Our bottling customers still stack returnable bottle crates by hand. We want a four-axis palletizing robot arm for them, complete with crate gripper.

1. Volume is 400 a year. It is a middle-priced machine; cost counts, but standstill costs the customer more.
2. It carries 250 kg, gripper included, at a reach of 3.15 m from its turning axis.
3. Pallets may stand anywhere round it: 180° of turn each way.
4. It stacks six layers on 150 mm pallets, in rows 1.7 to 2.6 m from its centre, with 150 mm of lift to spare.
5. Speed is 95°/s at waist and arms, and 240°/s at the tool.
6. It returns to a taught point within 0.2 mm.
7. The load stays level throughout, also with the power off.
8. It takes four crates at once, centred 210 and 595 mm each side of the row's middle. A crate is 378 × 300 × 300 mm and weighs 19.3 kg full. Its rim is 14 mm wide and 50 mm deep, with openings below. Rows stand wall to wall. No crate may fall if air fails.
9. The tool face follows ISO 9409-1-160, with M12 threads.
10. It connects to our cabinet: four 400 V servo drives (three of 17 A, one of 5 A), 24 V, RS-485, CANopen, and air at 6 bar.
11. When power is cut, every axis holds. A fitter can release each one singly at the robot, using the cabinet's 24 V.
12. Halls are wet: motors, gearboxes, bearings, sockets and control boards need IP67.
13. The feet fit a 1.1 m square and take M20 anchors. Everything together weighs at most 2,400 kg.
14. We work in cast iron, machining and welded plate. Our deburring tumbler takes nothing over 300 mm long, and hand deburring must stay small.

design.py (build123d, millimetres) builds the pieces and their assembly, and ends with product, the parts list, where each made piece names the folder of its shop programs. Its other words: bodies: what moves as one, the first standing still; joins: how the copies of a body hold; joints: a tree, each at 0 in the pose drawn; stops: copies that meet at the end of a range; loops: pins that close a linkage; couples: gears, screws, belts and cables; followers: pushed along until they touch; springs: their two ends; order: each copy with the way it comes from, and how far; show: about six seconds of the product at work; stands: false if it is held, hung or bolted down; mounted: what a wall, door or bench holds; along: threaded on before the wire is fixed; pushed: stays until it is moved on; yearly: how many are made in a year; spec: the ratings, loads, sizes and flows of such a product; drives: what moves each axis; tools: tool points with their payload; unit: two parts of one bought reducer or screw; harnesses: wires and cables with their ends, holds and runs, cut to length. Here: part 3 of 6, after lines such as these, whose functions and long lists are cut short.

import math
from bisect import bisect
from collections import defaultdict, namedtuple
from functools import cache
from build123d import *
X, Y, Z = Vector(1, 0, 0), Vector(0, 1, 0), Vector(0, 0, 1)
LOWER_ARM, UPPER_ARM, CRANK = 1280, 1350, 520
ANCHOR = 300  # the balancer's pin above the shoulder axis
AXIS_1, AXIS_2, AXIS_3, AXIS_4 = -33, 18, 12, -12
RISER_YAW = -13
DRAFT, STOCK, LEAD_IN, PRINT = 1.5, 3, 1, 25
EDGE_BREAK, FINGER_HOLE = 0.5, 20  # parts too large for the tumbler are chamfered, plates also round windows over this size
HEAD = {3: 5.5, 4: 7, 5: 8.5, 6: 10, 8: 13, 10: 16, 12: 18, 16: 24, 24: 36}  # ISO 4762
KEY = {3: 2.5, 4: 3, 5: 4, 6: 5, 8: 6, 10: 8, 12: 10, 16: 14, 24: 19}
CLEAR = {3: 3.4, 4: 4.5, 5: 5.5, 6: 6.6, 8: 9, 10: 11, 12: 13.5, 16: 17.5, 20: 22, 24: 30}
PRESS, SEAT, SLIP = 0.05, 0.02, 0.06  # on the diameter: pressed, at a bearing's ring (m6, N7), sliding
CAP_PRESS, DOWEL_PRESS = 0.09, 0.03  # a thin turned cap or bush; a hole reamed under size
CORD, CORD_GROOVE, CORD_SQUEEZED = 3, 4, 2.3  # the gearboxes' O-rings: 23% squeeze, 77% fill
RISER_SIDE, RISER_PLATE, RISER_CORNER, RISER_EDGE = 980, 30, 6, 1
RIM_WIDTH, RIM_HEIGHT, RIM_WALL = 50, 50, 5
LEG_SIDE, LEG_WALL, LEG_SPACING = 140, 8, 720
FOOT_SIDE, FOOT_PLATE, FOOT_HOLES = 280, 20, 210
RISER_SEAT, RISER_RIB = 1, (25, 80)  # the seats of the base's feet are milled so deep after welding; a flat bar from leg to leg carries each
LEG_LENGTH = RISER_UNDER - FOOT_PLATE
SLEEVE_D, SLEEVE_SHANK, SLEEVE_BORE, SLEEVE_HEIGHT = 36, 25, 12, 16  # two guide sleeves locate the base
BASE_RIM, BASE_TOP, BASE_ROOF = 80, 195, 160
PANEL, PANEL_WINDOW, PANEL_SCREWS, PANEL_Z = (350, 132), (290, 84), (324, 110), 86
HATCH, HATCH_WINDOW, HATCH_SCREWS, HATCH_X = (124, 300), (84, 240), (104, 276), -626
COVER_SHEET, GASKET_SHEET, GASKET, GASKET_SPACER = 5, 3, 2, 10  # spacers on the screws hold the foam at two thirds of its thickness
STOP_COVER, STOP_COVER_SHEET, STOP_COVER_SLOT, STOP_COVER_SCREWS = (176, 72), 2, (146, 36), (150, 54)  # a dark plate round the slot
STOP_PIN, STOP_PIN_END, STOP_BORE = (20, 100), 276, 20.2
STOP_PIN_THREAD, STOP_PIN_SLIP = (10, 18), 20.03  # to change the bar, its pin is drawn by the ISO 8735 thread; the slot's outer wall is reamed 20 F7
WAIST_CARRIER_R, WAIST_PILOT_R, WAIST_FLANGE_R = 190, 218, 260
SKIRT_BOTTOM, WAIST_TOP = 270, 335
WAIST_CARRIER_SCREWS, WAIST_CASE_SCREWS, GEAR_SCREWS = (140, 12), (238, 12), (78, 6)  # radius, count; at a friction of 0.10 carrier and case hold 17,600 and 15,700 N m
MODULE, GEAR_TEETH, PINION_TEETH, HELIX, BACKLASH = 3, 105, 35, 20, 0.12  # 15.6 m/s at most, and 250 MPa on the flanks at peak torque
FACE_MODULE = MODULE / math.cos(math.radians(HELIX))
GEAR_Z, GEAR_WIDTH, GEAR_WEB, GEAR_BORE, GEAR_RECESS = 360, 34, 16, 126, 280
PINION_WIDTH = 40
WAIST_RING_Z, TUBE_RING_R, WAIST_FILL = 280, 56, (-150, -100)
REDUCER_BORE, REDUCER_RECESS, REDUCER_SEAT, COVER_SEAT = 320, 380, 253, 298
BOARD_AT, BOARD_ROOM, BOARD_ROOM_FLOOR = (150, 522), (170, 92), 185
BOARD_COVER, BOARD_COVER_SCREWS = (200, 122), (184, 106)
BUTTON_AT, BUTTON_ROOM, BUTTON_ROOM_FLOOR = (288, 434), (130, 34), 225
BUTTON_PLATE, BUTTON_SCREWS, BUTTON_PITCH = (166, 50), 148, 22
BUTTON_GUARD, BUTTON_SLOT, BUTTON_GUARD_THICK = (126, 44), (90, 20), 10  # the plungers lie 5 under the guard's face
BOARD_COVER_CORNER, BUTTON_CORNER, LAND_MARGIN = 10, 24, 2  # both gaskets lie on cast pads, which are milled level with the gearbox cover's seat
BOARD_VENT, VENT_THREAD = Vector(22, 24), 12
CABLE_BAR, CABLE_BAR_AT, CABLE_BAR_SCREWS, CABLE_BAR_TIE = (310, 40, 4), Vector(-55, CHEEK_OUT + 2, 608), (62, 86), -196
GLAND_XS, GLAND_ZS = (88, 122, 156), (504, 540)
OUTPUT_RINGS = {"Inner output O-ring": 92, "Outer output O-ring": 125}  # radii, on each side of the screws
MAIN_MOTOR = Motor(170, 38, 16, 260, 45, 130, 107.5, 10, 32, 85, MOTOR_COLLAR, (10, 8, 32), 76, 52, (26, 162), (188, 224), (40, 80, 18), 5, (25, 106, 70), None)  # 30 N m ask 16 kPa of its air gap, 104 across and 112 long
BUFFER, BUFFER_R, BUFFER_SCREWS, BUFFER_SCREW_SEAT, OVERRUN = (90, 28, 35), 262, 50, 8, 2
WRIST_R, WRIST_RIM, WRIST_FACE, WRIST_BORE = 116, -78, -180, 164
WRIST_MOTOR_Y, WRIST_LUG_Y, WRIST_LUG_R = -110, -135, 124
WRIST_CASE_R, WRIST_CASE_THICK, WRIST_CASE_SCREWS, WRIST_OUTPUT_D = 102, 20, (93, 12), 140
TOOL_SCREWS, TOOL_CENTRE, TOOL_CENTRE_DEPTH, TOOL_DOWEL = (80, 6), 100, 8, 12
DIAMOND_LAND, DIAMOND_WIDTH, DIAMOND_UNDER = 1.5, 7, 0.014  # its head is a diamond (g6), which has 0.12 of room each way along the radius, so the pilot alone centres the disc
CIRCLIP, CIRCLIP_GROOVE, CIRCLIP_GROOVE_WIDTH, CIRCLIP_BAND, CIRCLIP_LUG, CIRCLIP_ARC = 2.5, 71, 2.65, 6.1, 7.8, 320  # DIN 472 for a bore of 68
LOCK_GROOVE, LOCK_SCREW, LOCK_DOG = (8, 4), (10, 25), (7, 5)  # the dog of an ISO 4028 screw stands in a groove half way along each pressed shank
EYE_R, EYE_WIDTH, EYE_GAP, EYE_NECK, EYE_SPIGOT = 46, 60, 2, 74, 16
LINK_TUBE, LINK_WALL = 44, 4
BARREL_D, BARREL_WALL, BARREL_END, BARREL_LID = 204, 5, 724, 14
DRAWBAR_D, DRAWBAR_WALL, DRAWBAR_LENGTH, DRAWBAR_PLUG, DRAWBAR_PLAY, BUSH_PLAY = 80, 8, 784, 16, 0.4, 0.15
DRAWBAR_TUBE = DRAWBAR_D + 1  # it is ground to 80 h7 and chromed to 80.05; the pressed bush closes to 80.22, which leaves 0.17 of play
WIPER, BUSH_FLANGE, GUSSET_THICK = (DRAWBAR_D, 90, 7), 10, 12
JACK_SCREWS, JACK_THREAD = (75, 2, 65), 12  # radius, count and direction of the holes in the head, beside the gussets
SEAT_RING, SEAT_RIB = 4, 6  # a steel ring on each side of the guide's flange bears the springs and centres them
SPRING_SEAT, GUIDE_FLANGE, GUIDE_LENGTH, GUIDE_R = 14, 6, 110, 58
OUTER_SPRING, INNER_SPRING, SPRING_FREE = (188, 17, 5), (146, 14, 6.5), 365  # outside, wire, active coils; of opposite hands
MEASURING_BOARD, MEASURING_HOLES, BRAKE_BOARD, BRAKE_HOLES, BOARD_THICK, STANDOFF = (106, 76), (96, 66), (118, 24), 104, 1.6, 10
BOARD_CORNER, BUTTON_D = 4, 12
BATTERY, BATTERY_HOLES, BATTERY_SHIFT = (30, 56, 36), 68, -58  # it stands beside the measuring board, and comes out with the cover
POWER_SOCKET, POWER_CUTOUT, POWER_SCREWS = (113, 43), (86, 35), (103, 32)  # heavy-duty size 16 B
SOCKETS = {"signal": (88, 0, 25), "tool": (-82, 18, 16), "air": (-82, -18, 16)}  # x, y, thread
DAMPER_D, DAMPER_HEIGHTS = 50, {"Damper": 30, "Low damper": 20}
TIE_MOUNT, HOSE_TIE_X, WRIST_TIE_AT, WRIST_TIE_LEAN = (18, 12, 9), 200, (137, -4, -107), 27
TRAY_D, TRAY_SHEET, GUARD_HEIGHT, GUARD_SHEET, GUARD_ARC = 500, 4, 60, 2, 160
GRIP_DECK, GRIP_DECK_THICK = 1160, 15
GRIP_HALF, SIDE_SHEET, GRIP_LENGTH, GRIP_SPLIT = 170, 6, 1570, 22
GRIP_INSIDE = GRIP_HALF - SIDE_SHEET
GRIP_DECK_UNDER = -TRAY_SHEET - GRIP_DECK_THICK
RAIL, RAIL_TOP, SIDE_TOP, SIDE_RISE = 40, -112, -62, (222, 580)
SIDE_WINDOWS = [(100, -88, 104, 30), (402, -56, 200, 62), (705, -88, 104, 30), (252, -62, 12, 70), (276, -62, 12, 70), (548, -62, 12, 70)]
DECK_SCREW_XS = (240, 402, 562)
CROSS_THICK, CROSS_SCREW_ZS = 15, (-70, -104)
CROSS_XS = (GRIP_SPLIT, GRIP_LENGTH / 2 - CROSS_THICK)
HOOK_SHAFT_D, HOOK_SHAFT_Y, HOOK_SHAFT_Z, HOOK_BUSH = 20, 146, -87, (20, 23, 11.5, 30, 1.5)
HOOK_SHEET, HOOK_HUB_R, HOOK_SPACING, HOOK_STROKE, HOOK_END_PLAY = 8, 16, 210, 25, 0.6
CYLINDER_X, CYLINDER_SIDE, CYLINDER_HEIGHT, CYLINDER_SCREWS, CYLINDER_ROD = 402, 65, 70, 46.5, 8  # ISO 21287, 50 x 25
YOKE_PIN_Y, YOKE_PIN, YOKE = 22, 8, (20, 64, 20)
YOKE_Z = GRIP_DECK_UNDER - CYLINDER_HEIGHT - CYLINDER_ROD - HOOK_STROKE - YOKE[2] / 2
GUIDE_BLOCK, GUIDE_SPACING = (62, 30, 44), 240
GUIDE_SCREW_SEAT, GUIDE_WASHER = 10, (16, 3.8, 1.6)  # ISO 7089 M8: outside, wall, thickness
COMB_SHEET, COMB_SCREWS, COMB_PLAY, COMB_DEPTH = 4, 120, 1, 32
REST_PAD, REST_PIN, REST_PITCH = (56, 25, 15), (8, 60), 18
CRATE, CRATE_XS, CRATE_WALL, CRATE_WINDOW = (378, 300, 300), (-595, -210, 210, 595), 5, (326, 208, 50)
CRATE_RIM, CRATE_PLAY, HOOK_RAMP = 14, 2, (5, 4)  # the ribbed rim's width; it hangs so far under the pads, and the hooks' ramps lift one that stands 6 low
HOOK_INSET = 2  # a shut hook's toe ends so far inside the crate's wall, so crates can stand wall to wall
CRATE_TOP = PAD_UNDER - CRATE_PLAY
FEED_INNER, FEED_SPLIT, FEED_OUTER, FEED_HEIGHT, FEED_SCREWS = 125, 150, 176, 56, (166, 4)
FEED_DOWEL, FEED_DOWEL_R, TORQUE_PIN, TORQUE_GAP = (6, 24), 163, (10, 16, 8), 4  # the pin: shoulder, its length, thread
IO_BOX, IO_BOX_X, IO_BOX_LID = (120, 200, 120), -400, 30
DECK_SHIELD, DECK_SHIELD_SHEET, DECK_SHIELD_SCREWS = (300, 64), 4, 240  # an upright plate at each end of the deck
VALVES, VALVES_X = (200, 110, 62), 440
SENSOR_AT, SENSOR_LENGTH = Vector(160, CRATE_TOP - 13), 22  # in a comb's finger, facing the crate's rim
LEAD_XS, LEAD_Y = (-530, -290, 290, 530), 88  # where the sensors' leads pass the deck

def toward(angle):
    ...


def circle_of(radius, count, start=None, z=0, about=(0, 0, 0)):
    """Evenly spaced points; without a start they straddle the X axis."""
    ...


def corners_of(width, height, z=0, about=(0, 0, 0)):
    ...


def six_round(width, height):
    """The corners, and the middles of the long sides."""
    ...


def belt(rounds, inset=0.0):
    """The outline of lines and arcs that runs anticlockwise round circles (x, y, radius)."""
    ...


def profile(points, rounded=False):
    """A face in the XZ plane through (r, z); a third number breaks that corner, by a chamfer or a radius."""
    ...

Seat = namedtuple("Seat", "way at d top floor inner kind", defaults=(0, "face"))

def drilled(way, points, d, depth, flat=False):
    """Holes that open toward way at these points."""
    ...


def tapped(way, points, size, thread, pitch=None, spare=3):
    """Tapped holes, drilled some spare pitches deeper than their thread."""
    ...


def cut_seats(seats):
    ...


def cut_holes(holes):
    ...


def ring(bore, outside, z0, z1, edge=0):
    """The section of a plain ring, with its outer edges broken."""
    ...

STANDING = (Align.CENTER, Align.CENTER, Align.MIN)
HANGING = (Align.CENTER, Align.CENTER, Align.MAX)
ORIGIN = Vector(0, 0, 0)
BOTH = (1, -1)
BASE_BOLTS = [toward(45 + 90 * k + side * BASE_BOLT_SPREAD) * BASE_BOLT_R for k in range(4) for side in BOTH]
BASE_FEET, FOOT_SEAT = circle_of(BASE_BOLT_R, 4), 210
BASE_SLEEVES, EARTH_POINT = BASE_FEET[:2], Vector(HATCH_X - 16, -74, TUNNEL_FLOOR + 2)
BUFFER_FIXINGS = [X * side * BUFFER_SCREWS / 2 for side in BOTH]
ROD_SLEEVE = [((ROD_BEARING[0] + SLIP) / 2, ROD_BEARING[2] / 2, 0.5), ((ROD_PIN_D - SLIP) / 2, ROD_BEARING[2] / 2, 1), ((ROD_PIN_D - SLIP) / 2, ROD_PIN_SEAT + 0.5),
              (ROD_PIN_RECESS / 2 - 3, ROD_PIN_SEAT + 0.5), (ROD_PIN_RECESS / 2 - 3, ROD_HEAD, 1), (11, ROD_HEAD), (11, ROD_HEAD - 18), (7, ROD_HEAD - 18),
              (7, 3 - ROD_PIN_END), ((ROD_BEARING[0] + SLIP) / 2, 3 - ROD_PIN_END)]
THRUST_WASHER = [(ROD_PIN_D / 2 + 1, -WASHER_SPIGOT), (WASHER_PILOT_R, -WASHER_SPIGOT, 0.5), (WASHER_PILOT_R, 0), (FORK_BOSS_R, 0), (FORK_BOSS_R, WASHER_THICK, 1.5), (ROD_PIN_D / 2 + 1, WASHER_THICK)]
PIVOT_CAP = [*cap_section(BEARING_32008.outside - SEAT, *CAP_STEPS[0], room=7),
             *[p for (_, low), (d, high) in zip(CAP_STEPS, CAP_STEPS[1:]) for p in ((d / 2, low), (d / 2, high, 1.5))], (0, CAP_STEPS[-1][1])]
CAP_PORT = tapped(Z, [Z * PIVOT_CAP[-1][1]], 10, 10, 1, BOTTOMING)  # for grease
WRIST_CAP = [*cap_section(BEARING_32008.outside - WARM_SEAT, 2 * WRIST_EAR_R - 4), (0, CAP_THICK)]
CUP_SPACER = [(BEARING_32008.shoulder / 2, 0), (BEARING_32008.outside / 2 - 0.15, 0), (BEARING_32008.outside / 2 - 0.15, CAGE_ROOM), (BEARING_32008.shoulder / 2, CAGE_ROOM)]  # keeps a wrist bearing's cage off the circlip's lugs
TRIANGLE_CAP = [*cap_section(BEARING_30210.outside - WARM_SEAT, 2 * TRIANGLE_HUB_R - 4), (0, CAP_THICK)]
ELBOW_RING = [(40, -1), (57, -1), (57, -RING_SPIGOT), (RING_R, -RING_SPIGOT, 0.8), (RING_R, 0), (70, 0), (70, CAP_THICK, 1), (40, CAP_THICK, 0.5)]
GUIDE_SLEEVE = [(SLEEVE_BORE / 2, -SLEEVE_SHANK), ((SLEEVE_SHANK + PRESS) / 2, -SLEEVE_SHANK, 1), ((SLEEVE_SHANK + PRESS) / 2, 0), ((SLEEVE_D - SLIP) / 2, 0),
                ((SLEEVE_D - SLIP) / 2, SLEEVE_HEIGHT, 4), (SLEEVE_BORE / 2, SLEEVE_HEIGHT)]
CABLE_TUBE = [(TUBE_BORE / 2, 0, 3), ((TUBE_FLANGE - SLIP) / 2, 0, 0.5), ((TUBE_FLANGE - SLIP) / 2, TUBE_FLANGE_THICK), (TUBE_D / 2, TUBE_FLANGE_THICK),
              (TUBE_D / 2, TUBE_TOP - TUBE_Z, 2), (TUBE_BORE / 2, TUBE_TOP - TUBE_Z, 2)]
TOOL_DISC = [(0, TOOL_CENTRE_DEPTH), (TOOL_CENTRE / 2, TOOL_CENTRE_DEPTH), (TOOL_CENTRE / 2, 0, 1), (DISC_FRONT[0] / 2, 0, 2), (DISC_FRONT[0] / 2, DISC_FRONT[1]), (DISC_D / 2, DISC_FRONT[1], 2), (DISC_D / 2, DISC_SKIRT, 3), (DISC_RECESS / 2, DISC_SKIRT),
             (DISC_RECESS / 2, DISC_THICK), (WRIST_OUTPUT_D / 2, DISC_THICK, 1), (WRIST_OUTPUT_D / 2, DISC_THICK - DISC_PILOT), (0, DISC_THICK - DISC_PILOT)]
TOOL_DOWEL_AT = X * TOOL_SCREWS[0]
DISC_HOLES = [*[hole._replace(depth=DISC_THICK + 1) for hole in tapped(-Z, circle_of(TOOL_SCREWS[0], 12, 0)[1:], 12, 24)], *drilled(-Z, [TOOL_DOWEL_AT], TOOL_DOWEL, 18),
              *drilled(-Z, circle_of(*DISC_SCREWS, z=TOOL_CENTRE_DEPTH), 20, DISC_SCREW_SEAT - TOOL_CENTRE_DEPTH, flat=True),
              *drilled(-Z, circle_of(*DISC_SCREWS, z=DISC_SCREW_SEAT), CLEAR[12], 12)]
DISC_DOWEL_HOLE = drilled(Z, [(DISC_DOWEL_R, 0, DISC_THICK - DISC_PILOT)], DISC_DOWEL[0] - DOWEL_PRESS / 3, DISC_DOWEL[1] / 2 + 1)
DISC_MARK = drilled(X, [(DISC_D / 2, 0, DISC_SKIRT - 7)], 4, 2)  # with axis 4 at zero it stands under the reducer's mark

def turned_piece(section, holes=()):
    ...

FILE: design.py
def make_rod_sleeve():
    return turned_piece(ROD_SLEEVE)


def make_thrust_washer():
    return turned_piece(THRUST_WASHER)


def make_pivot_cap():
    return turned_piece(PIVOT_CAP, CAP_PORT)


def make_wrist_cap():
    return turned_piece(WRIST_CAP)


def make_cup_spacer():
    return turned_piece(CUP_SPACER)


def make_triangle_cap():
    return turned_piece(TRIANGLE_CAP)


def make_elbow_ring():
    return turned_piece(ELBOW_RING)


def make_guide_sleeve():
    return turned_piece(GUIDE_SLEEVE)


def make_cable_tube():
    return turned_piece(CABLE_TUBE)


def make_tool_disc():
    return turned_piece(TOOL_DISC, DISC_HOLES + DISC_DOWEL_HOLE + DISC_MARK)


def tube_piece(outside, wall, length):
    with BuildPart() as tube:
        with BuildSketch():
            Circle(outside / 2)
            Circle(outside / 2 - wall, mode=Mode.SUBTRACT)
        extrude(amount=length)
    return tube.part


REAR_ROD, FRONT_ROD = LOWER_ARM - 2 * EYE_NECK, UPPER_ARM - 2 * EYE_NECK


def make_rear_levelling_rod():
    return tube_piece(LINK_TUBE, LINK_WALL, REAR_ROD)


def make_front_levelling_rod():
    return tube_piece(LINK_TUBE, LINK_WALL, FRONT_ROD)


# ================================================================ Waist gears

def gear_outline(teeth):
    """The face of helical involute teeth of 20 degrees, the first on +X."""
    pitch, pressure = FACE_MODULE * teeth / 2, math.atan(math.tan(math.radians(20)) * FACE_MODULE / MODULE)
    base, root, tip = pitch * math.cos(pressure), pitch - 1.25 * MODULE, pitch + MODULE

    def half_tooth(r):
        rolled = [math.tan(a) - a for a in (pressure, math.acos(min(base / r, 1)))]
        return math.degrees((math.pi * FACE_MODULE / 2 - BACKLASH) / (2 * pitch) + rolled[0] - rolled[1])

    radii, edges = [root + (tip - root) * k / 6 for k in range(7)], []
    for k in range(teeth):
        middle = 360 * k / teeth
        up = [toward(middle - half_tooth(r)) * r for r in radii]
        down = [toward(middle + half_tooth(r)) * r for r in reversed(radii)]
        edges += [Edge.make_spline(up), Edge.make_line(up[-1], down[0]), Edge.make_spline(down),
                  Edge.make_line(down[-1], toward(middle + 360 / teeth - half_tooth(root)) * root)]
    return Face(Wire(edges))


def toothed(teeth, width, helix):
    twist = math.degrees(2 * width * math.tan(math.radians(helix)) / (FACE_MODULE * teeth))
    return Solid.extrude_linear_with_rotation(gear_outline(teeth), ORIGIN, Z * width, twist)


GEAR_R, PINION_R = (FACE_MODULE * teeth / 2 + MODULE for teeth in (GEAR_TEETH, PINION_TEETH))
GEAR_HOLES = drilled(Z, circle_of(*GEAR_SCREWS, z=GEAR_WEB), CLEAR[10], GEAR_WEB + 2)
KEYWAY_TOP = MAIN_MOTOR.shaft / 2 + 3.3  # DIN 6885


def make_centre_gear():
    with BuildPart() as gear:
        add(toothed(GEAR_TEETH, GEAR_WIDTH, -HELIX))
        cut_seats([Seat(Z, ORIGIN, GEAR_RECESS, GEAR_WIDTH + 1, GEAR_WEB), Seat(-Z, ORIGIN, GEAR_BORE, 0, -GEAR_WEB - 1, kind="bore")])
        cut_holes(GEAR_HOLES)
    return gear.part


def make_pinion():
    with BuildPart() as pinion:
        add(toothed(PINION_TEETH, PINION_WIDTH, HELIX))
        cut_seats([Seat(Z, ORIGIN, MAIN_MOTOR.shaft, PINION_WIDTH, -1, kind="bore")])
        Box(KEYWAY_TOP, MAIN_MOTOR.key[0], PINION_WIDTH, align=(Align.MIN, Align.CENTER, Align.MIN), mode=Mode.SUBTRACT)
    return pinion.part


# ================================================================ Balancer
# It pulls 4.2 kN with the lower arm upright and 13.5 kN, or 4,000 N m, at 85 degrees, where the wire has 830 MPa and each spring is 21 mm from solid (EN 13906).
# A pick from 6 to 56 degrees works the wire through 270 MPa. The unit is welded shut over its springs, and exchanged as a whole.
# The bush and the guide's flange carry the drawbar; the steel spring plate runs clear of the barrel.
# The foot is welded to the empty barrel. For the last two seams a fixture holds the drawbar 150 out, so that they bear no load and lie 170 or more from springs and wiper; grease goes in afterwards.
# To fit the unit or take it off, two screws M12 x 50 take the place of the jack plugs. They push on the spring plate, 2.5 kN each at most,
# and hold the eyes at any length from 976 to 1,010: the pins, 980 apart with the lower arm upright and 999 at 18 degrees, then bear nothing.

BARREL_PLUG, DRAWBAR_BORE, EYE_SOCKET, LID_FLANGE = BARREL_D - 2 * BARREL_WALL - 0.6, DRAWBAR_TUBE - 2 * DRAWBAR_WALL - 0.6, LINK_TUBE - 2 * LINK_WALL, 8
BARREL_LENGTH = BARREL_END - EYE_NECK - 2 * LID_FLANGE
BUSH_D, SLIDING_R, GUIDE_RIM = DRAWBAR_D + 12, DRAWBAR_D / 2 + DRAWBAR_PLAY, BARREL_D / 2 - BARREL_WALL - 0.6


def lid_section(bore):
    return [(bore / 2, 0, 1), (BARREL_D / 2, 0, 3), (BARREL_D / 2, LID_FLANGE), (BARREL_PLUG / 2, LID_FLANGE), (BARREL_PLUG / 2, BARREL_LID, 1), (bore / 2, BARREL_LID)]


BARREL_HEAD, BARREL_FOOT = lid_section(EYE_SOCKET), lid_section(BUSH_D)
JACK_HOLES = tapped(-Z, circle_of(*JACK_SCREWS), JACK_THREAD, BARREL_LID + 4)
DRAWBAR_BUSH = [(DRAWBAR_D / 2 + BUSH_PLAY, WIPER[2] - BUSH_FLANGE), (WIPER[1] / 2, WIPER[2] - BUSH_FLANGE), (WIPER[1] / 2, -BUSH_FLANGE, 0.5), (BUSH_D / 2 + 5, -BUSH_FLANGE), (BUSH_D / 2 + 5, 0),
                ((BUSH_D + CAP_PRESS) / 2, 0), ((BUSH_D + CAP_PRESS) / 2, 22, 1), (DRAWBAR_D / 2 + BUSH_PLAY, 22, 1)]
DRAWBAR_END = [(EYE_SOCKET / 2, 0, 1), (DRAWBAR_D / 2, 0, 4), (DRAWBAR_D / 2, DRAWBAR_PLUG), (DRAWBAR_BORE / 2, DRAWBAR_PLUG), (DRAWBAR_BORE / 2, DRAWBAR_PLUG + 14, 1), (EYE_SOCKET / 2, DRAWBAR_PLUG + 14)]
SPRING_PLATE = [(10, 0), (OUTER_SPRING[0] / 2, 0, 2), (OUTER_SPRING[0] / 2, SPRING_SEAT, 1), (DRAWBAR_BORE / 2, SPRING_SEAT), (DRAWBAR_BORE / 2, SPRING_SEAT + 14, 1), (10, SPRING_SEAT + 14)]
HALF_GUIDE = [(GUIDE_RIM, GUIDE_FLANGE / 2, 1), (GUIDE_R, GUIDE_FLANGE / 2), (GUIDE_R, GUIDE_LENGTH / 2 - 15), (GUIDE_R - 5, GUIDE_LENGTH / 2), (SLIDING_R, GUIDE_LENGTH / 2, 1)]
SPRING_GUIDE = [(r, -z, *edge) for r, z, *edge in reversed(HALF_GUIDE)] + HALF_GUIDE
RIB_IN, RIB_OUT, SPRING_GAP = INNER_SPRING[0] / 2 + 0.5, OUTER_SPRING[0] / 2 - OUTER_SPRING[1] - 0.5, GUIDE_FLANGE + 2 * SEAT_RING
SPRING_SEAT_RING = [(GUIDE_R + 0.3, 0), (OUTER_SPRING[0] / 2, 0), (OUTER_SPRING[0] / 2, SEAT_RING), (RIB_OUT, SEAT_RING), (RIB_OUT, SEAT_RING + SEAT_RIB, 1),
                    (RIB_IN, SEAT_RING + SEAT_RIB, 1), (RIB_IN, SEAT_RING), (GUIDE_R + 0.3, SEAT_RING)]
BALANCER_LENGTH = (toward(AXIS_2) * LOWER_ARM - X * ANCHOR).length
SPRING_TOP = BALANCER_LENGTH - EYE_NECK - DRAWBAR_PLUG - DRAWBAR_LENGTH
SPRING_FITTED = (BARREL_END - BARREL_LID - SPRING_TOP - SPRING_GAP) / 2


def make_barrel():
    return tube_piece(BARREL_D, BARREL_WALL, BARREL_LENGTH)


def make_barrel_head():
    return turned_piece(BARREL_HEAD, JACK_HOLES)


def make_barrel_foot():
    return turned_piece(BARREL_FOOT)


def make_drawbar():
    return tube_piece(DRAWBAR_D, DRAWBAR_WALL - (DRAWBAR_TUBE - DRAWBAR_D) / 2, DRAWBAR_LENGTH)


def make_drawbar_end():
    return turned_piece(DRAWBAR_END)


def make_drawbar_bush():
    return turned_piece(DRAWBAR_BUSH)


def make_spring_plate():
    return turned_piece(SPRING_PLATE)


def make_spring_guide():
    return turned_piece(SPRING_GUIDE)


def make_spring_seat_ring():
    return turned_piece(SPRING_SEAT_RING)


def make_barrel_gusset():
    with BuildPart() as gusset:
        with BuildSketch():
            Polygon((0, 32), (EYE_NECK, 32), (EYE_NECK, BARREL_D / 2 - 5), (EYE_NECK - 8, BARREL_D / 2 - 5), (0, EYE_R + 8), align=None)
            Circle(EYE_R, mode=Mode.SUBTRACT)
        extrude(amount=GUSSET_THICK)
    return gusset.part


def make_outer_spring():
    return tube_piece(*OUTER_SPRING[:2], SPRING_FITTED)


def make_inner_spring():
    return tube_piece(*INNER_SPRING[:2], SPRING_FITTED)


# ================================================================ Covers, gaskets and boards

def plate_piece(size, thickness, corner, holes=(), window=None, drillings=()):
    """A rectangular plate with round corners, cut holes (points, diameter), a window, and holes that are drilled afterwards."""
    with BuildPart() as plate:
        with BuildSketch():
            RectangleRounded(*size, corner)
            for points, d in holes:
                with Locations(*points):
                    Circle(d / 2, mode=Mode.SUBTRACT)
            if window:
                RectangleRounded(*window, 3, mode=Mode.SUBTRACT)
        extrude(amount=thickness)
        if drillings:
            cut_holes(drillings)
    return plate.part


def handled_edges(face, windows):
    """A plate's outline, and if it has open windows, theirs."""
    return [face.outer_wire(), *[w for w in face.inner_wires() if windows and max(w.bounding_box().size) > FINGER_HOLE]]


def chamfered(blank, windows=False, drillings=()):
    """A cut plate with its edges broken on both sides, and the holes that are drilled in it."""
    with BuildPart() as plate:
        add(blank)
        chamfer([e for face in plate.faces().filter_by(Plane.XY) for wire in handled_edges(face, windows) for e in wire.edges()], EDGE_BREAK)
        if drillings:
            cut_holes(drillings)
    return plate.part

BOARD_SHIFT = X * (BOARD_AT[0] - GLAND_XS[1])
BATTERY_SCREWS = [Y * side * BATTERY_HOLES / 2 for side in BOTH]
BUTTONS = [X * (k - 1.5) * BUTTON_PITCH for k in range(4)]
BUTTON_FIXINGS, BRAKE_FIXINGS = [X * side * BUTTON_SCREWS / 2 for side in BOTH], [X * side * BRAKE_HOLES / 2 for side in BOTH]
PANEL_TAPS = tapped(Z, corners_of(*POWER_SCREWS, COVER_SHEET), 4, COVER_SHEET + 2)
VENT_TAP = tapped(Z, [BOARD_VENT + Z * COVER_SHEET], VENT_THREAD, COVER_SHEET + 3, 1.5)
BAR_FIXINGS, BAR_TIE = [X * (CABLE_BAR_AT.X - x) for x in CABLE_BAR_SCREWS], Vector(CABLE_BAR_AT.X - CABLE_BAR_TIE, 0, CABLE_BAR[2])
BAR_TAPS = tapped(Z, [BAR_TIE], 6, CABLE_BAR[2] + 2)


def connector_plate_blank():
    sockets = [([(x, y)], d + 0.4) for x, y, d in SOCKETS.values()]
    return plate_piece(PANEL, COVER_SHEET, 10, [(six_round(*PANEL_SCREWS), CLEAR[6]), *sockets], POWER_CUTOUT)


def make_connector_plate():
    return chamfered(connector_plate_blank(), drillings=PANEL_TAPS)


def make_connector_gasket():
    return plate_piece(PANEL, GASKET_SHEET, 10, [(six_round(*PANEL_SCREWS), GASKET_SPACER)], PANEL_WINDOW)


def make_base_cover():
    return plate_piece(HATCH, COVER_SHEET, 10, [(six_round(*HATCH_SCREWS), CLEAR[6])])


def make_base_gasket():
    return plate_piece(HATCH, GASKET_SHEET, 10, [(six_round(*HATCH_SCREWS), GASKET_SPACER)], HATCH_WINDOW)


def make_board_cover():
    return plate_piece(BOARD_COVER, COVER_SHEET, BOARD_COVER_CORNER, [(corners_of(*BOARD_COVER_SCREWS), CLEAR[6])], drillings=VENT_TAP)


def make_board_gasket():
    return plate_piece(BOARD_COVER, GASKET_SHEET, BOARD_COVER_CORNER, [(corners_of(*BOARD_COVER_SCREWS), GASKET_SPACER)], BOARD_ROOM)


def make_button_plate():
    return plate_piece(BUTTON_PLATE, COVER_SHEET, BUTTON_CORNER, [(BUTTON_FIXINGS, CLEAR[6]), (BUTTONS, BUTTON_D + 0.2)])


def make_button_guard():
    return plate_piece(BUTTON_GUARD, BUTTON_GUARD_THICK, 20, window=BUTTON_SLOT)


def make_stop_cover():
    return plate_piece(STOP_COVER, STOP_COVER_SHEET, 6, [(corners_of(*STOP_COVER_SCREWS), CLEAR[4])], STOP_COVER_SLOT)


def cable_bar_blank():
    return plate_piece(CABLE_BAR[:2], CABLE_BAR[2], 4, [(BAR_FIXINGS, CLEAR[6])])


def make_cable_bar():
    return chamfered(cable_bar_blank(), drillings=BAR_TAPS)


def make_button_gasket():
    return plate_piece(BUTTON_PLATE, GASKET_SHEET, BUTTON_CORNER, [(BUTTON_FIXINGS, GASKET_SPACER)], BUTTON_ROOM)


def make_measuring_board():
    return plate_piece(MEASURING_BOARD, BOARD_THICK, BOARD_CORNER, [(corners_of(*MEASURING_HOLES), 3.2)])


def make_brake_board():
    return plate_piece(BRAKE_BOARD, BOARD_THICK, BOARD_CORNER, [(BRAKE_FIXINGS, 3.2)])


# ================================================================ Riser

RISER_BOLTS, RISER_SLEEVES, RISER_FEET = ([p.rotate(Axis.Z, -AXIS_1 - RISER_YAW) + Z * RISER_PLATE for p in points] for points in (BASE_BOLTS, BASE_SLEEVES, BASE_FEET))
RISER_SEATS = [Seat(Z, p, FOOT_SEAT, RISER_PLATE + 1, RISER_PLATE - RISER_SEAT) for p in RISER_FEET]
RISER_HOLES, SLEEVE_HOLES = tapped(Z, RISER_BOLTS, 24, RISER_PLATE + 6), drilled(Z, RISER_SLEEVES, SLEEVE_SHANK, RISER_PLATE + 2)
LEG_VENTS = drilled(Z, corners_of(LEG_SPACING, LEG_SPACING, RISER_PLATE), 9, RISER_PLATE + 2)  # they also hold the riser on the machine


def make_riser_plate():
    with BuildPart() as plate:
        with BuildSketch():
            RectangleRounded(RISER_SIDE, RISER_SIDE, RISER_CORNER)
        extrude(amount=RISER_PLATE)
        chamfer(plate.edges().filter_by(Plane.XY), RISER_EDGE)
        cut_seats(RISER_SEATS)
        cut_holes([*RISER_HOLES, *SLEEVE_HOLES, *LEG_VENTS])
    return plate.part


def make_riser_rib():
    with BuildPart() as rib:
        Box(LEG_SPACING - LEG_SIDE, *RISER_RIB)
    return rib.part


def make_riser_foot():
    return plate_piece((FOOT_SIDE, FOOT_SIDE), FOOT_PLATE, 20, [(corners_of(FOOT_HOLES, FOOT_HOLES), CLEAR[20]), ([ORIGIN], 30)])


def make_riser_rim():
    with BuildPart() as rim:
        with BuildSketch(Plane.YZ):
            RectangleRounded(RIM_WIDTH, RIM_HEIGHT, RIM_WALL + 1)
            RectangleRounded(RIM_WIDTH - 2 * RIM_WALL, RIM_HEIGHT - 2 * RIM_WALL, 1, mode=Mode.SUBTRACT)
        extrude(amount=RISER_SIDE / 2, both=True)
        for side in BOTH:
            split(bisect_by=Plane((side * (RISER_SIDE - RIM_WIDTH) / 2, 0, 0), z_dir=(-side, 1, 0)))
    return rim.part


def make_riser_leg():
    with BuildPart() as leg:
        with BuildSketch():
            RectangleRounded(LEG_SIDE, LEG_SIDE, 2 * LEG_WALL)
            RectangleRounded(LEG_SIDE - 2 * LEG_WALL, LEG_SIDE - 2 * LEG_WALL, LEG_WALL, mode=Mode.SUBTRACT)
        extrude(amount=LEG_LENGTH)
    return leg.part


# ================================================================ Gripper

CENTRING_SHANK = 25
CENTRING_BOSS = [(0, -14), ((CENTRING_SHANK + PRESS) / 2, -14, 1), ((CENTRING_SHANK + PRESS) / 2, 0), ((TOOL_CENTRE - SLIP) / 2, 0), ((TOOL_CENTRE - SLIP) / 2, 11, 1), (0, 11)]
HOSE_HOLES, HOSE_HOLE = [Vector(side * CYLINDER_X, 116) for side in BOTH], 44
HOSE_TIES = [Vector(-side * HOSE_TIE_X, HOSE_HOLES[0].Y) for side in BOTH]
BOX_FIXINGS, VALVE_FIXINGS = corners_of(IO_BOX[0] + 20, 110), corners_of(VALVES[0] + 20, 80)
FEED_DOWELS, FEED_DOWEL_SEAT = circle_of(FEED_DOWEL_R, 2, 20), FEED_DOWEL[0] - DOWEL_PRESS / 3
LEAD_GLANDS = [*[Vector(x, LEAD_Y) for x in LEAD_XS], *[Vector(x, -LEAD_Y) for x in LEAD_XS[::3]]]  # of the four crate sensors and the two piston sensors
GRIP_DECK_HOLES = [
    *drilled(Z, circle_of(*TOOL_SCREWS, z=GRIP_DECK_THICK), CLEAR[12], 17),
    *drilled(Z, [Z * GRIP_DECK_THICK], CENTRING_SHANK, 17), *drilled(Z, [TOOL_DOWEL_AT + Z * GRIP_DECK_THICK], TOOL_DOWEL - DOWEL_PRESS, 17),
    *tapped(Z, [p + Z * GRIP_DECK_THICK for p in (
        *HOSE_TIES, *circle_of(*FEED_SCREWS), *[p + X * IO_BOX_X for p in BOX_FIXINGS], *[p + X * VALVES_X for p in VALVE_FIXINGS],
        *[p for side in BOTH for p in corners_of(CYLINDER_SCREWS, CYLINDER_SCREWS, about=X * side * CYLINDER_X)])], 6, 17),
    *tapped(Z, [p + Z * GRIP_DECK_THICK for p in LEAD_GLANDS], 12, 18, 1.5),
    *drilled(Z, [p + Z * GRIP_DECK_THICK for p in FEED_DOWELS], FEED_DOWEL_SEAT, 17),
    *[h for side in BOTH for h in tapped(Y * side, [(end * x, side * GRIP_INSIDE, GRIP_DECK_THICK / 2) for x in DECK_SCREW_XS for end in BOTH], 6, 16)],
    *[h for end in BOTH for h in tapped(X * end, [(end * GRIP_DECK / 2, side * DECK_SHIELD_SCREWS / 2, GRIP_DECK_THICK / 2) for side in BOTH], 6, 16)],
]


def gripper_deck_blank():
    return plate_piece((GRIP_DECK, 2 * GRIP_INSIDE), GRIP_DECK_THICK, 4, [(HOSE_HOLES, HOSE_HOLE)])


def make_gripper_deck():
    return chamfered(gripper_deck_blank(), True, GRIP_DECK_HOLES)


SHIELD_FIXINGS = [Vector(side * DECK_SHIELD_SCREWS / 2, (GRIP_DECK_THICK - DECK_SHIELD[1]) / 2) for side in BOTH]


def make_deck_shield():
    return plate_piece(DECK_SHIELD, DECK_SHIELD_SHEET, 6, [(SHIELD_FIXINGS, CLEAR[6])])


def make_centring_boss():
    return turned_piece(CENTRING_BOSS)


def tray_blank():
    with BuildPart() as tray:
        with BuildSketch():
            Circle(TRAY_D / 2)
            Circle(TOOL_CENTRE / 2 + 0.5, mode=Mode.SUBTRACT)
            with Locations(*circle_of(*TOOL_SCREWS), TOOL_DOWEL_AT):
                Circle(CLEAR[12] / 2, mode=Mode.SUBTRACT)
            with Locations(*circle_of(*FEED_SCREWS), *FEED_DOWELS):
                Circle(CLEAR[6] / 2, mode=Mode.SUBTRACT)
        extrude(amount=TRAY_SHEET)
    return tray.part


def make_tray():
    return chamfered(tray_blank())


GUARD_R = TRAY_D / 2 - 4


def make_guard():
    with BuildPart() as guard:
        revolve(profile([(GUARD_R - GUARD_SHEET, 0), (GUARD_R, 0), (GUARD_R, GUARD_HEIGHT, EDGE_BREAK), (GUARD_R - GUARD_SHEET, GUARD_HEIGHT, EDGE_BREAK)]), Axis.Z, GUARD_ARC)
    return guard.part


CROSS_MIDDLES = [x + CROSS_THICK / 2 for x in CROSS_XS]
SIDE_SCREWS = [(x, GRIP_DECK_UNDER + GRIP_DECK_THICK / 2) for x in DECK_SCREW_XS] + [(x, z) for x in CROSS_MIDDLES for z in CROSS_SCREW_ZS]


def side_plate_blank():
    end, (first, last) = GRIP_LENGTH / 2 + 3, SIDE_RISE
    with BuildPart() as plate:
        with BuildSketch() as flat:
            Polygon((GRIP_SPLIT - 3, RAIL_TOP), (end, RAIL_TOP), (end, SIDE_TOP), (last + 40, SIDE_TOP), (last + 40, -38), (last, -38), (last, 6),
                    (first, 6), (first, SIDE_TOP), (GRIP_SPLIT - 3, SIDE_TOP), align=None)
            fillet(flat.vertices(), 4)
            for x, z, width, height in SIDE_WINDOWS:
                with Locations((x, z)):
                    RectangleRounded(width, height, min(width, height) / 5, mode=Mode.SUBTRACT)
            with Locations(*SIDE_SCREWS):
                Circle(CLEAR[6] / 2, mode=Mode.SUBTRACT)
        extrude(amount=SIDE_SHEET)
    return plate.part


def make_side_plate():
    return chamfered(side_plate_blank(), windows=True)


RAIL_MIDDLE = RAIL_TOP - RAIL / 2
CROSS_HOLES = [h for side in BOTH for h in (
    *drilled(Z, [(side * HOOK_SHAFT_Y, HOOK_SHAFT_Z, CROSS_THICK)], HOOK_BUSH[1], 17),
    *tapped(X * side, [(side * GRIP_INSIDE, z, CROSS_THICK / 2) for z in CROSS_SCREW_ZS], 6, 16),
    *tapped(X * side, [(side * (GRIP_HALF - RAIL), RAIL_MIDDLE, CROSS_THICK / 2)], 6, 18))]


def cross_plate_blank():
    with BuildPart() as plate:
        with BuildSketch():
            with Locations((0, RAIL_TOP)):
                Rectangle(2 * GRIP_INSIDE, SIDE_TOP - RAIL_TOP, align=(Align.CENTER, Align.MIN))
                Rectangle(2 * (GRIP_HALF - RAIL), RAIL, align=(Align.CENTER, Align.MAX))
            with Locations((0, RAIL_TOP + 5)):
                RectangleRounded(180, 46, 12, mode=Mode.SUBTRACT)
        extrude(amount=CROSS_THICK)
    return plate.part


def make_cross_plate():
    return chamfered(cross_plate_blank(), windows=True, drillings=CROSS_HOLES)


GUIDE_XS = [x + side * GUIDE_SPACING / 2 for x in CRATE_XS for side in BOTH]
REST_PINS = [k * REST_PITCH for k in (-1, 0, 1)]
COMB_XS = [x + side * COMB_SCREWS / 2 for x in CRATE_XS for side in BOTH]
RAIL_HOLES = [*drilled(Y, [(end * x, RAIL / 2, 0) for x in CROSS_MIDDLES for end in BOTH], CLEAR[6], RAIL + 2),
              *tapped(-Z, [(x, 0, -RAIL / 2) for x in GUIDE_XS], 8, 20), *tapped(-Y, [(x, -RAIL / 2, 0) for x in COMB_XS], 6, 15),
              *drilled(-Z, [(x + k, 0, -RAIL / 2) for x in CRATE_XS for k in REST_PINS], REST_PIN[0], 19)]
GUIDE_HOLES = [*drilled(-Z, [Z * -GUIDE_BLOCK[2] / 2], 18, GUIDE_SCREW_SEAT + GUIDE_WASHER[2], flat=True), *drilled(-Z, [Z * -GUIDE_BLOCK[2] / 2], CLEAR[8], GUIDE_BLOCK[2] + 1)]
REST_HOLES = drilled(Z, [(x, 0, REST_PAD[2] / 2) for x in REST_PINS], REST_PIN[0], REST_PAD[2] + 2)
YOKE_HOLES = [*drilled(Z, [Z * YOKE[2] / 2], CLEAR[10], YOKE[2] + 2), *tapped(X, [(YOKE[0] / 2, side * YOKE_PIN_Y, 0) for side in BOTH], 6, YOKE[0] + 2)]


def bar_piece(size, holes, edge=0):
    with BuildPart() as bar:
        Box(*size)
        if edge:
            chamfer(bar.edges(), edge)
        cut_holes(holes)
    return bar.part


def make_rail():
    return bar_piece((GRIP_LENGTH, RAIL, RAIL), RAIL_HOLES, EDGE_BREAK)


def make_guide_block():
    return bar_piece(GUIDE_BLOCK, GUIDE_HOLES)


def make_rest_pad():
    return bar_piece(REST_PAD, REST_HOLES)


def make_yoke():
    return bar_piece(YOKE, YOKE_HOLES)


COMB_HOLES = tapped(Z, [(side * SENSOR_AT.X, SENSOR_AT.Y, COMB_SHEET) for side in BOTH], 8, COMB_SHEET + 2, 1)


def centring_comb_blank():
    """Two tapered fingers enter the crate at its end walls, and hold it along the row."""
    tip, back, under = CRATE[0] / 2 - CRATE_RIM - COMB_PLAY, CRATE_XS[2] - CROSS_XS[0] - CROSS_THICK - 5, RAIL_TOP - RAIL
    with BuildPart() as comb:
        with BuildSketch() as flat:
            Polygon((0, RAIL_TOP - 2), (0, under + 2), (tip - 40, under + 2), (tip - 28, CRATE_TOP - COMB_DEPTH), (tip - 10, CRATE_TOP - COMB_DEPTH), (tip, CRATE_TOP - 10),
                    (tip, CRATE_TOP + 10), (back, under), (back, RAIL_TOP - 2), align=None)
            mirror(about=Plane.YZ)
            fillet(flat.vertices(), 4)
            with Locations((0, RAIL_MIDDLE)), GridLocations(COMB_SCREWS, 0, 2, 1):
                Circle(CLEAR[6] / 2, mode=Mode.SUBTRACT)
        extrude(amount=COMB_SHEET)
    return comb.part


def make_centring_comb():
    return chamfered(centring_comb_blank(), drillings=COMB_HOLES)


HOOK_SHAFT_LENGTH = GRIP_LENGTH / 2 - GRIP_SPLIT
HOOK_TOE, HOOK_NOSE = CRATE_TOP - CRATE_WINDOW[2] - HOOK_SHAFT_Z, CRATE[1] / 2 - CRATE_RIM - 1.5 - HOOK_SHAFT_Y
LEVER_PIN = Vector(YOKE_PIN_Y - HOOK_SHAFT_Y, YOKE_Z - HOOK_SHAFT_Z)


def make_hook_shaft():
    return turned_piece([(0, 0), (HOOK_SHAFT_D / 2, 0, LEAD_IN), (HOOK_SHAFT_D / 2, HOOK_SHAFT_LENGTH, LEAD_IN), (0, HOOK_SHAFT_LENGTH)])


def make_hook():
    """Its ramp lifts the rim onto the seat. The seat follows a circle about the shaft, so the crate's weight can't open it."""
    tip, low = CRATE[1] / 2 - HOOK_INSET - HOOK_SHAFT_Y, HOOK_TOE - HOOK_RAMP[1]
    with BuildPart() as hook:
        with BuildSketch() as flat:
            Polygon((0, HOOK_HUB_R), (-13, HOOK_HUB_R), (-42, -14), (-42, HOOK_TOE - 20), (tip, HOOK_TOE - 16), (tip, low), (tip - HOOK_RAMP[0], HOOK_TOE - 0.3), (HOOK_NOSE, HOOK_TOE),
                    (HOOK_NOSE, HOOK_TOE + 30), (-22, HOOK_TOE + 50), (-22, -HOOK_HUB_R), (0, -HOOK_HUB_R), align=None)
            fillet(flat.vertices().filter_by_position(Axis.X, -43, -12), 8)
            fillet(flat.vertices().group_by(Axis.X)[-1], 3)
            Circle(HOOK_HUB_R)
            Circle(HOOK_SHAFT_D / 2 + 0.15, mode=Mode.SUBTRACT)
        extrude(amount=HOOK_SHEET)
    return hook.part


def make_shaft_collar():
    return tube_piece(2 * HOOK_HUB_R, HOOK_HUB_R - HOOK_SHAFT_D / 2 - 0.15, HOOK_SHEET)


def make_hook_lever():
    with BuildPart() as lever:
        with BuildSketch():
            add(Face(belt([(0, 0, HOOK_HUB_R), (LEVER_PIN.X, LEVER_PIN.Y - 1, 9.5), (LEVER_PIN.X + 9, LEVER_PIN.Y - 2, 9.5)])))
            Circle(HOOK_SHAFT_D / 2 + 0.15, mode=Mode.SUBTRACT)
            with Locations(LEVER_PIN + X * 3.5):
                SlotCenterToCenter(9, YOKE_PIN + 0.3, mode=Mode.SUBTRACT)
        extrude(amount=HOOK_SHEET)
    return lever.part


# ================================================================ Bought: screws, bearings, seals

def make_screw(size, length):
    with BuildPart() as screw:
        revolve(profile([(0, -length), (size / 2, -length, min(size / 10, 0.6)), (size / 2, 0), (HEAD[size] / 2, 0), (HEAD[size] / 2, size, size / 10), (0, size)]), Axis.Z)
        with BuildSketch(Plane.XY.offset(size)):
            RegularPolygon(KEY[size] / 2, 6, major_radius=False)
        extrude(amount=-0.55 * size, mode=Mode.SUBTRACT)
    return screw.part


def make_dowel(d, length, holes=()):
    return turned_piece([(0, 0), (d / 2 + 0.006, 0, 0.6), (d / 2 + 0.006, length, 0.6), (0, length)], holes)


def make_stop_pin():
    return make_dowel(*STOP_PIN, tapped(Z, [Z * STOP_PIN[1]], *STOP_PIN_THREAD, spare=6))


def make_diamond_pin(d, length):
    """A locating pin: a shank, a neck, and a head that is relieved to two lands, which face along Y."""
    with BuildPart() as pin:
        shank, head = d / 2 + 0.006, (d - DIAMOND_UNDER) / 2
        revolve(profile([(0, 0), (shank, 0, 0.6), (shank, length / 2), (d / 2 - 0.5, length / 2 + 0.5), (head, length / 2 + 1), (head, length, 1), (0, length)]), Axis.Z)
        with BuildSketch(Plane.XY.offset(length / 2)):
            Polygon((DIAMOND_LAND / 2, d / 2), (DIAMOND_WIDTH / 2, 0), (DIAMOND_LAND / 2, -d / 2), (d, -d / 2), (d, d / 2), align=None)
            mirror(about=Plane.YZ)
        extrude(amount=length / 2, mode=Mode.SUBTRACT)
    return pin.part


def make_spring_pin(d, length):
    with BuildPart() as pin:
        revolve(ring(d - 3, d, 0, length, 0.8), Axis.Z, 345)
    return pin.part


def make_shoulder_screw(d, length, thread):
    """ISO 7379."""
    r, head, top = thread / 2, 0.75 * d + 0.5, length + 0.75 * d - 0.5
    with BuildPart() as screw:
        revolve(profile([(0, -thread - 5), (r, -thread - 5, 0.6), (r, -2.6), (r - 0.7, -2.6), (r - 0.7, 0), (d / 2, 0), (d / 2, length), (head, length), (head, top, 0.5), (0, top)]), Axis.Z)
        with BuildSketch(Plane.XY.offset(top)):
            RegularPolygon(d / 4, 6, major_radius=False)
        extrude(amount=-3.3, mode=Mode.SUBTRACT)
    return screw.part


def make_lock_screw():
    (size, length), (dog, point_length) = LOCK_SCREW, LOCK_DOG
    with BuildPart() as screw:
        revolve(profile([(0, 0), (dog / 2, 0), (dog / 2, point_length), (size / 2, point_length, 0.8), (size / 2, length, 0.8), (0, length)]), Axis.Z)
        with BuildSketch(Plane.XY.offset(length)):
            RegularPolygon(size / 4, 6, major_radius=False)
        extrude(amount=-6, mode=Mode.SUBTRACT)
    return screw.part


def make_bearing_cup(size):
    slope = math.tan(math.radians(size.angle))
    with BuildPart() as cup:
        Cylinder(size.outside / 2, size.cup, align=STANDING)
        fillet(cup.edges().filter_by(GeomType.CIRCLE).sort_by(Axis.Z)[0], size.corners[1])
        Cone(0.04 - size.apex * slope, 0.04 + (size.cup - size.apex) * slope, size.cup, align=STANDING, mode=Mode.SUBTRACT)
    return cup.part


def make_bearing_cone(size):
    """The inner ring with its cage and rollers."""
    taper, lean = math.radians(size.angle - size.lean), math.radians(size.lean)
    length, low, high = 0.68 * size.cone, size.width - 0.87 * size.cone, size.width - 0.19 * size.cone
    r_low, r_high = ((z - size.apex) * math.tan(lean - taper) + 0.05 for z in (low, high))
    cage, flare, sheet, rib = (size.bore + size.outside) / 4 + 0.2 * size.roller, 0.41 * size.cone * math.tan(lean), 0.12 * size.roller, 0.35 * size.roller
    with BuildPart() as cone:
        with Locations((0, 0, (low + high) / 2)):
            Cone(cage - flare, cage + flare, 0.82 * size.cone)
            Cone(cage - flare - sheet, cage + flare - sheet, 0.82 * size.cone, mode=Mode.SUBTRACT)
        with Locations(*[Rot(0, 0, 360 * k / size.rollers) * Pos(0, 0, size.apex) * Rot(0, size.lean, 0) * Pos(0, 0, size.reach) for k in range(size.rollers)]):
            Cone((size.reach - length / 2) * math.tan(taper), (size.reach + length / 2) * math.tan(taper), length)
        revolve(profile([(size.bore / 2, size.width - size.cone), (r_low + sheet, size.width - size.cone), (r_low + sheet, low), (r_low, low), (r_high, high),
                         (r_high + rib, high), (r_high + rib, size.width), (size.bore / 2, size.width, size.corners[0])], rounded=True), Axis.Z)
    return cone.part


def make_outer_ring(size):
    bore, outside, width = size
    r = (bore + 3 * outside) / 8
    return turned_piece([(r - 2, 0), (outside / 2, 0, 1), (outside / 2, width, 1), (r - 2, width), (r, width / 2)])


def make_inner_ring(size):
    """The inner ring of a sealed ball or spherical roller bearing, with the envelope of its rolling elements."""
    bore, outside, width = size
    r, rib = (bore + 3 * outside) / 8 - 0.03, (3 * bore + outside) / 8
    return turned_piece([(bore / 2, 0, 1), (rib, 0), (rib, 1.5), (r - 2 + 6 / width, 1.5), (r, width / 2), (r - 2 + 6 / width, width - 1.5), (rib, width - 1.5), (rib, width), (bore / 2, width, 1)])


def make_lock_nut(size):
    thread, outside, width, _ = size
    with BuildPart() as nut:
        revolve(profile([(thread / 2, 0), (outside / 2, 0, 3), (outside / 2, width, 0.5), (thread / 2, width)]), Axis.Z)
        with PolarLocations(outside / 2, 4):
            Box(5, 7, 3 * width, mode=Mode.SUBTRACT)
    return nut.part


def make_circlip():
    with BuildPart() as clip:
        revolve(ring(CIRCLIP_GROOVE - 2 * CIRCLIP_BAND, CIRCLIP_GROOVE, 0, CIRCLIP), Axis.Z, CIRCLIP_ARC)
        with Locations(*[toward(angle) * (CIRCLIP_GROOVE / 2 - CIRCLIP_LUG + 3) for angle in (0, CIRCLIP_ARC)]):
            Cylinder(3, CIRCLIP, align=STANDING)
            Cylinder(1.5, CIRCLIP, align=STANDING, mode=Mode.SUBTRACT)
    return clip.part


def make_shaft_seal(shaft, outside, width):
    r, rim = shaft / 2, outside / 2
    return turned_piece([(r + 1.5, 0), (rim, 0), (rim, width, 0.5), (rim - 2, width), (rim - 2, 2), (r + 3, 2), (r + 3, width - 1), (r + 1, width - 1), (r, width - 2), (r, width - 3)])


O_RINGS = {"Cover O-ring": REDUCER_RECESS, "Reducer O-ring": REDUCER_BORE - 5, "Waist O-ring": 2 * WAIST_PILOT_R - 5, "Tube O-ring": 2 * TUBE_RING_R - CORD,
           **{name: 2 * r - CORD for name, r in OUTPUT_RINGS.items()}}  # bores


def make_o_ring(bore, cord):
    with BuildPart() as seal:
        Torus((bore + cord) / 2, cord / 2)
    return seal.part


def make_fill_plug():
    with BuildPart() as plug:
        revolve(profile([(0, -14), (10, -14, 1), (10, 0), (12.5, 0), (12.5, 4, 0.5), (0, 4)]), Axis.Z)
        with BuildSketch(Plane.XY.offset(4)):
            RegularPolygon(5, 6, major_radius=False)
        extrude(amount=-8, mode=Mode.SUBTRACT)
    return plug.part


def make_taper_plug(thread, length):
    with BuildPart() as plug:
        revolve(profile([(0, -length), (thread / 2, -length, 0.8), (thread / 2, 0), (0, 0)]), Axis.Z)
        with BuildSketch():
            RegularPolygon(thread / 4, 6, major_radius=False)
        extrude(amount=-length / 2, mode=Mode.SUBTRACT)
    return plug.part


def make_hexagon_plug(thread, flats, height, length=12):
    with BuildPart() as plug:
        revolve(profile([(0, -length), (thread / 2, -length, 1), (thread / 2, 0), (flats * 0.6, 0), (flats * 0.6, 4), (0, 4)]), Axis.Z)
        with BuildSketch():
            RegularPolygon(flats / 2, 6, major_radius=False)
        extrude(amount=height)
    return plug.part


def make_breather():
    with BuildPart() as breather:
        revolve(profile([(0, -12), (6, -12, 1), (6, 0), (8, 0), (8, 18), (15, 18, 1), (15, 34, 3), (0, 34)]), Axis.Z)
        with BuildSketch():
            RegularPolygon(9.5, 6, major_radius=False)
        extrude(amount=8)
    return breather.part


def make_grease_nipple():
    with BuildPart() as nipple:
        revolve(profile([(0, -5.5), (3, -5.5, 0.6), (3, 3), (2.2, 5), (2.2, 6.5), (3.25, 8), (2, 10.5), (0, 10.5)]), Axis.Z)
        with BuildSketch():
            RegularPolygon(3.5, 6, major_radius=False)
        extrude(amount=3)
    return nipple.part


def make_buffer():
    with BuildPart() as block:
        Box(*BUFFER, align=STANDING)
        fillet(block.edges().group_by(Axis.Z)[-1], 3)
        mouths = [p + Z * BUFFER[2] for p in BUFFER_FIXINGS]
        cut_holes([*drilled(Z, mouths, HEAD[6] + 2, BUFFER[2] - BUFFER_SCREW_SEAT, flat=True), *drilled(Z, mouths, CLEAR[6], BUFFER[2] + 1)])
    return block.part


def make_damper(height):
    return turned_piece([(0, -14), (5, -14, 0.6), (5, 0), (DAMPER_D / 2, 0), (DAMPER_D / 2, height, 4), (0, height)])


# ================================================================ Bought: servo motors. The flange lies on z = 0 and the shaft points to -Z.

def motor_outline(motor):
    with BuildSketch() as outline:
        Rectangle(motor.side, motor.side)
        chamfer(outline.vertices(), motor.corner)
        fillet(outline.vertices(), 12)
    return outline.sketch


def cover_screws(motor, z):
    return circle_of((motor.bore + (motor.side - motor.corner) / math.sqrt(2)) / 2, 4, z=z)


def motor_bearings(motor):
    return (4, motor.brake[0] - motor.bearing[2] - 4)


def motor_sockets(motor):
    """The mouths of the power socket and the signal socket."""
    return [Vector(x, -motor.side / 2 - 3, motor.length - motor.cover / 2) for x in (-motor.cover / 3 - 3, motor.cover / 3 + 3)]


def make_motor_housing(motor):
    end, (_, outside, width) = motor.length - motor.cover, motor.bearing
    with BuildPart() as housing:
        with BuildSketch():
            Rectangle(motor.side + 6, motor.side + 6)
            Circle(motor.circle + motor.screw + 1.5, mode=Mode.INTERSECT)
        extrude(amount=motor.flange)
        extrude(motor_outline(motor), end)
        with BuildSketch(Plane.XY.offset(motor.flange)), PolarLocations(motor.circle, 4, 45):
            Circle(1.8 * motor.screw - 1)
        extrude(amount=end, mode=Mode.SUBTRACT)
        Cylinder((motor.spigot - SLIP) / 2, 4, align=HANGING)
        front, rear = motor_bearings(motor)
        revolve(profile([(0, -5), (outside / 2 - 4, -5), (outside / 2 - 4, front), (outside / 2, front), (outside / 2, front + width), (motor.bore, front + width),
                         (motor.bore, rear), (outside / 2, rear), (outside / 2, rear + width), (outside / 2 - 4, rear + width), (outside / 2 - 4, motor.brake[0]),
                         (motor.bore, motor.brake[0]), (motor.bore, end), (0, end)]), Axis.Z, mode=Mode.SUBTRACT)
        revolve(ring(motor.spigot + 5, motor.spigot + 11, 0, 1.5), Axis.Z, mode=Mode.SUBTRACT)
        cut_holes([*drilled(-Z, circle_of(motor.circle, 4), CLEAR[motor.screw], motor.flange + 1), *tapped(Z, cover_screws(motor, end), motor.cover_screw, 12)])
    return housing.part


def make_motor_cover(motor):
    start = motor.length - motor.cover
    with BuildPart() as cover:
        extrude(Pos(0, 0, start) * motor_outline(motor), motor.cover)
        fillet(cover.edges().group_by(Axis.Z)[-1], 2)
        chamfer(cover.edges().group_by(Axis.Z)[0], 1)
        with Locations((0, 0, start)):
            Cylinder(motor.bore - 4, motor.cover - 4, align=STANDING, mode=Mode.SUBTRACT)
        with Locations(*[Location(p, (-90, 0, 0)) for p in motor_sockets(motor)]):
            Cylinder(motor.cover / 3 + 1.5, 4, align=STANDING)
        if motor.box:
            with Locations((-motor.side / 2, 0, motor.length - 3)):
                Box(*motor.box, align=(Align.MAX, Align.CENTER, Align.MAX))
            chamfer(cover.edges().group_by(Axis.X)[0], 4)
        cut_holes(drilled(Z, cover_screws(motor, motor.length), CLEAR[motor.cover_screw], motor.cover + 1))
    return cover.part


def make_motor_stator(motor):
    """The stack with its end windings."""
    first, last = motor.stator
    gap = motor.rotor + 1
    return turned_piece([(gap + 4, first, 3), (motor.bore - 6, first, 3), (motor.bore - 6, first + 12), (motor.bore, first + 12), (motor.bore, last - 12), (motor.bore - 6, last - 12),
                         (motor.bore - 6, last, 3), (gap + 4, last, 3), (gap + 4, last - 12), (gap, last - 12), (gap, first + 12), (gap + 4, first + 12)])


def key_place(motor):
    """The key's underside, in its seat in the shaft."""
    return Plane((motor.shaft / 2 - 0.625 * motor.key[1], 0, -(motor.shaft_length + motor.collar) / 2), x_dir=Z, z_dir=X)


def make_motor_rotor(motor):
    journal, (front, rear), end = motor.bearing[0] / 2, motor_bearings(motor), motor.length - 12
    first, last = motor.stator[0] + 12, motor.stator[1] - 12
    with BuildPart() as rotor:
        revolve(profile([(0, -motor.shaft_length), (motor.shaft / 2, -motor.shaft_length, 1), (motor.shaft / 2, -motor.collar), (journal, -motor.collar),
                         (journal, front + motor.bearing[2]), (journal + 3, front + motor.bearing[2]), (journal + 3, first), (motor.rotor, first), (motor.rotor, last),
                         (journal + 3, last), (journal + 3, rear), (journal, rear), (journal, motor.brake[1]), (8, motor.brake[1]), (8, end), (0, end)]), Axis.Z)
        with BuildSketch(key_place(motor)):
            SlotOverall(motor.key[2], motor.key[0])
        extrude(amount=motor.key[1], mode=Mode.SUBTRACT)
        cut_holes(tapped(-Z, [Z * -motor.shaft_length], motor.screw, 24))
    return rotor.part


def make_key(motor):
    with BuildPart() as key:
        with BuildSketch():
            SlotOverall(motor.key[2], motor.key[0])
        extrude(amount=motor.key[1])
    return key.part


def make_motor_brake(motor):
    """Friction disc, armature and coil body."""
    first, last = motor.brake
    hub, rim = motor.bearing[0] / 2 + 0.1, motor.bore - 8
    return turned_piece([(hub, first), (rim, first), (rim, first + 4), (rim - 6, first + 4), (rim - 6, first + 9), (rim, first + 9), (rim, last, 1), (hub, last)])


def make_motor_resolver(motor):
    first, last = motor.brake[1], motor.length - 12
    return turned_piece([(8.4, first + 4), (23, first + 4), (23, first), (28, first), (28, last, 1), (8.4, last)])


# ================================================================ Bought: cycloidal reducers, each a case, a carrier and an input gear

WAIST_PORTS = [Plane((0, -213, BASE_TOP + 12), z_dir=-Y)]  # drain
WRIST_PORTS = [Plane((72, 0, WRIST_MOTOR_Y)), Plane((0, WRIST_CASE_R - 0.5, WRIST_FACE - 9), z_dir=Y)]  # fill, drain


def cord_groove(radius, z):
    """An O-ring's groove in a pilot, as points that rise along Z."""
    return [(radius, z - CORD_GROOVE / 2), (radius - CORD_SQUEEZED, z - CORD_GROOVE / 2), (radius - CORD_SQUEEZED, z + CORD_GROOVE / 2), (radius, z + CORD_GROOVE / 2)]


def face_groove(radius, z, gap=0):
    """An O-ring's groove in a face that looks down on z, as points that run outward."""
    return [(radius + side * CORD_GROOVE / 2, z + rise) for side, rise in ((-1, gap), (-1, CORD_SQUEEZED), (1, CORD_SQUEEZED), (1, gap))]


def oil_ports(ports, depth):
    return [hole._replace(depth=depth) for port in ports for hole in tapped(port.z_dir, [port.origin], 10, 11, 1)]


def make_waist_case():
    inner, pilot = WAIST_CARRIER_R + 0.05, WAIST_PILOT_R - SLIP / 2
    section = [(inner, BASE_TOP + 3), (212, BASE_TOP + 3), (216, 215), (WAIST_FLANGE_R, 244), (WAIST_FLANGE_R, SKIRT_BOTTOM), (pilot, SKIRT_BOTTOM), *cord_groove(pilot, WAIST_RING_Z),
               (pilot, SKIRT_BOTTOM + 20, 1), (210, SKIRT_BOTTOM + 20), (210, WAIST_TOP, 2), (inner, WAIST_TOP), (inner, 305), (inner - 12, 293), (inner - 12, 237), (inner, 225)]
    screws = circle_of(*WAIST_CASE_SCREWS, z=SKIRT_BOTTOM - 22)
    return turned_piece(section, [*drilled(-Z, screws, CLEAR[12], 24), *drilled(-Z, [p - Z * 34 for p in screws], 21, 34, flat=True), *oil_ports(WAIST_PORTS, 25)])
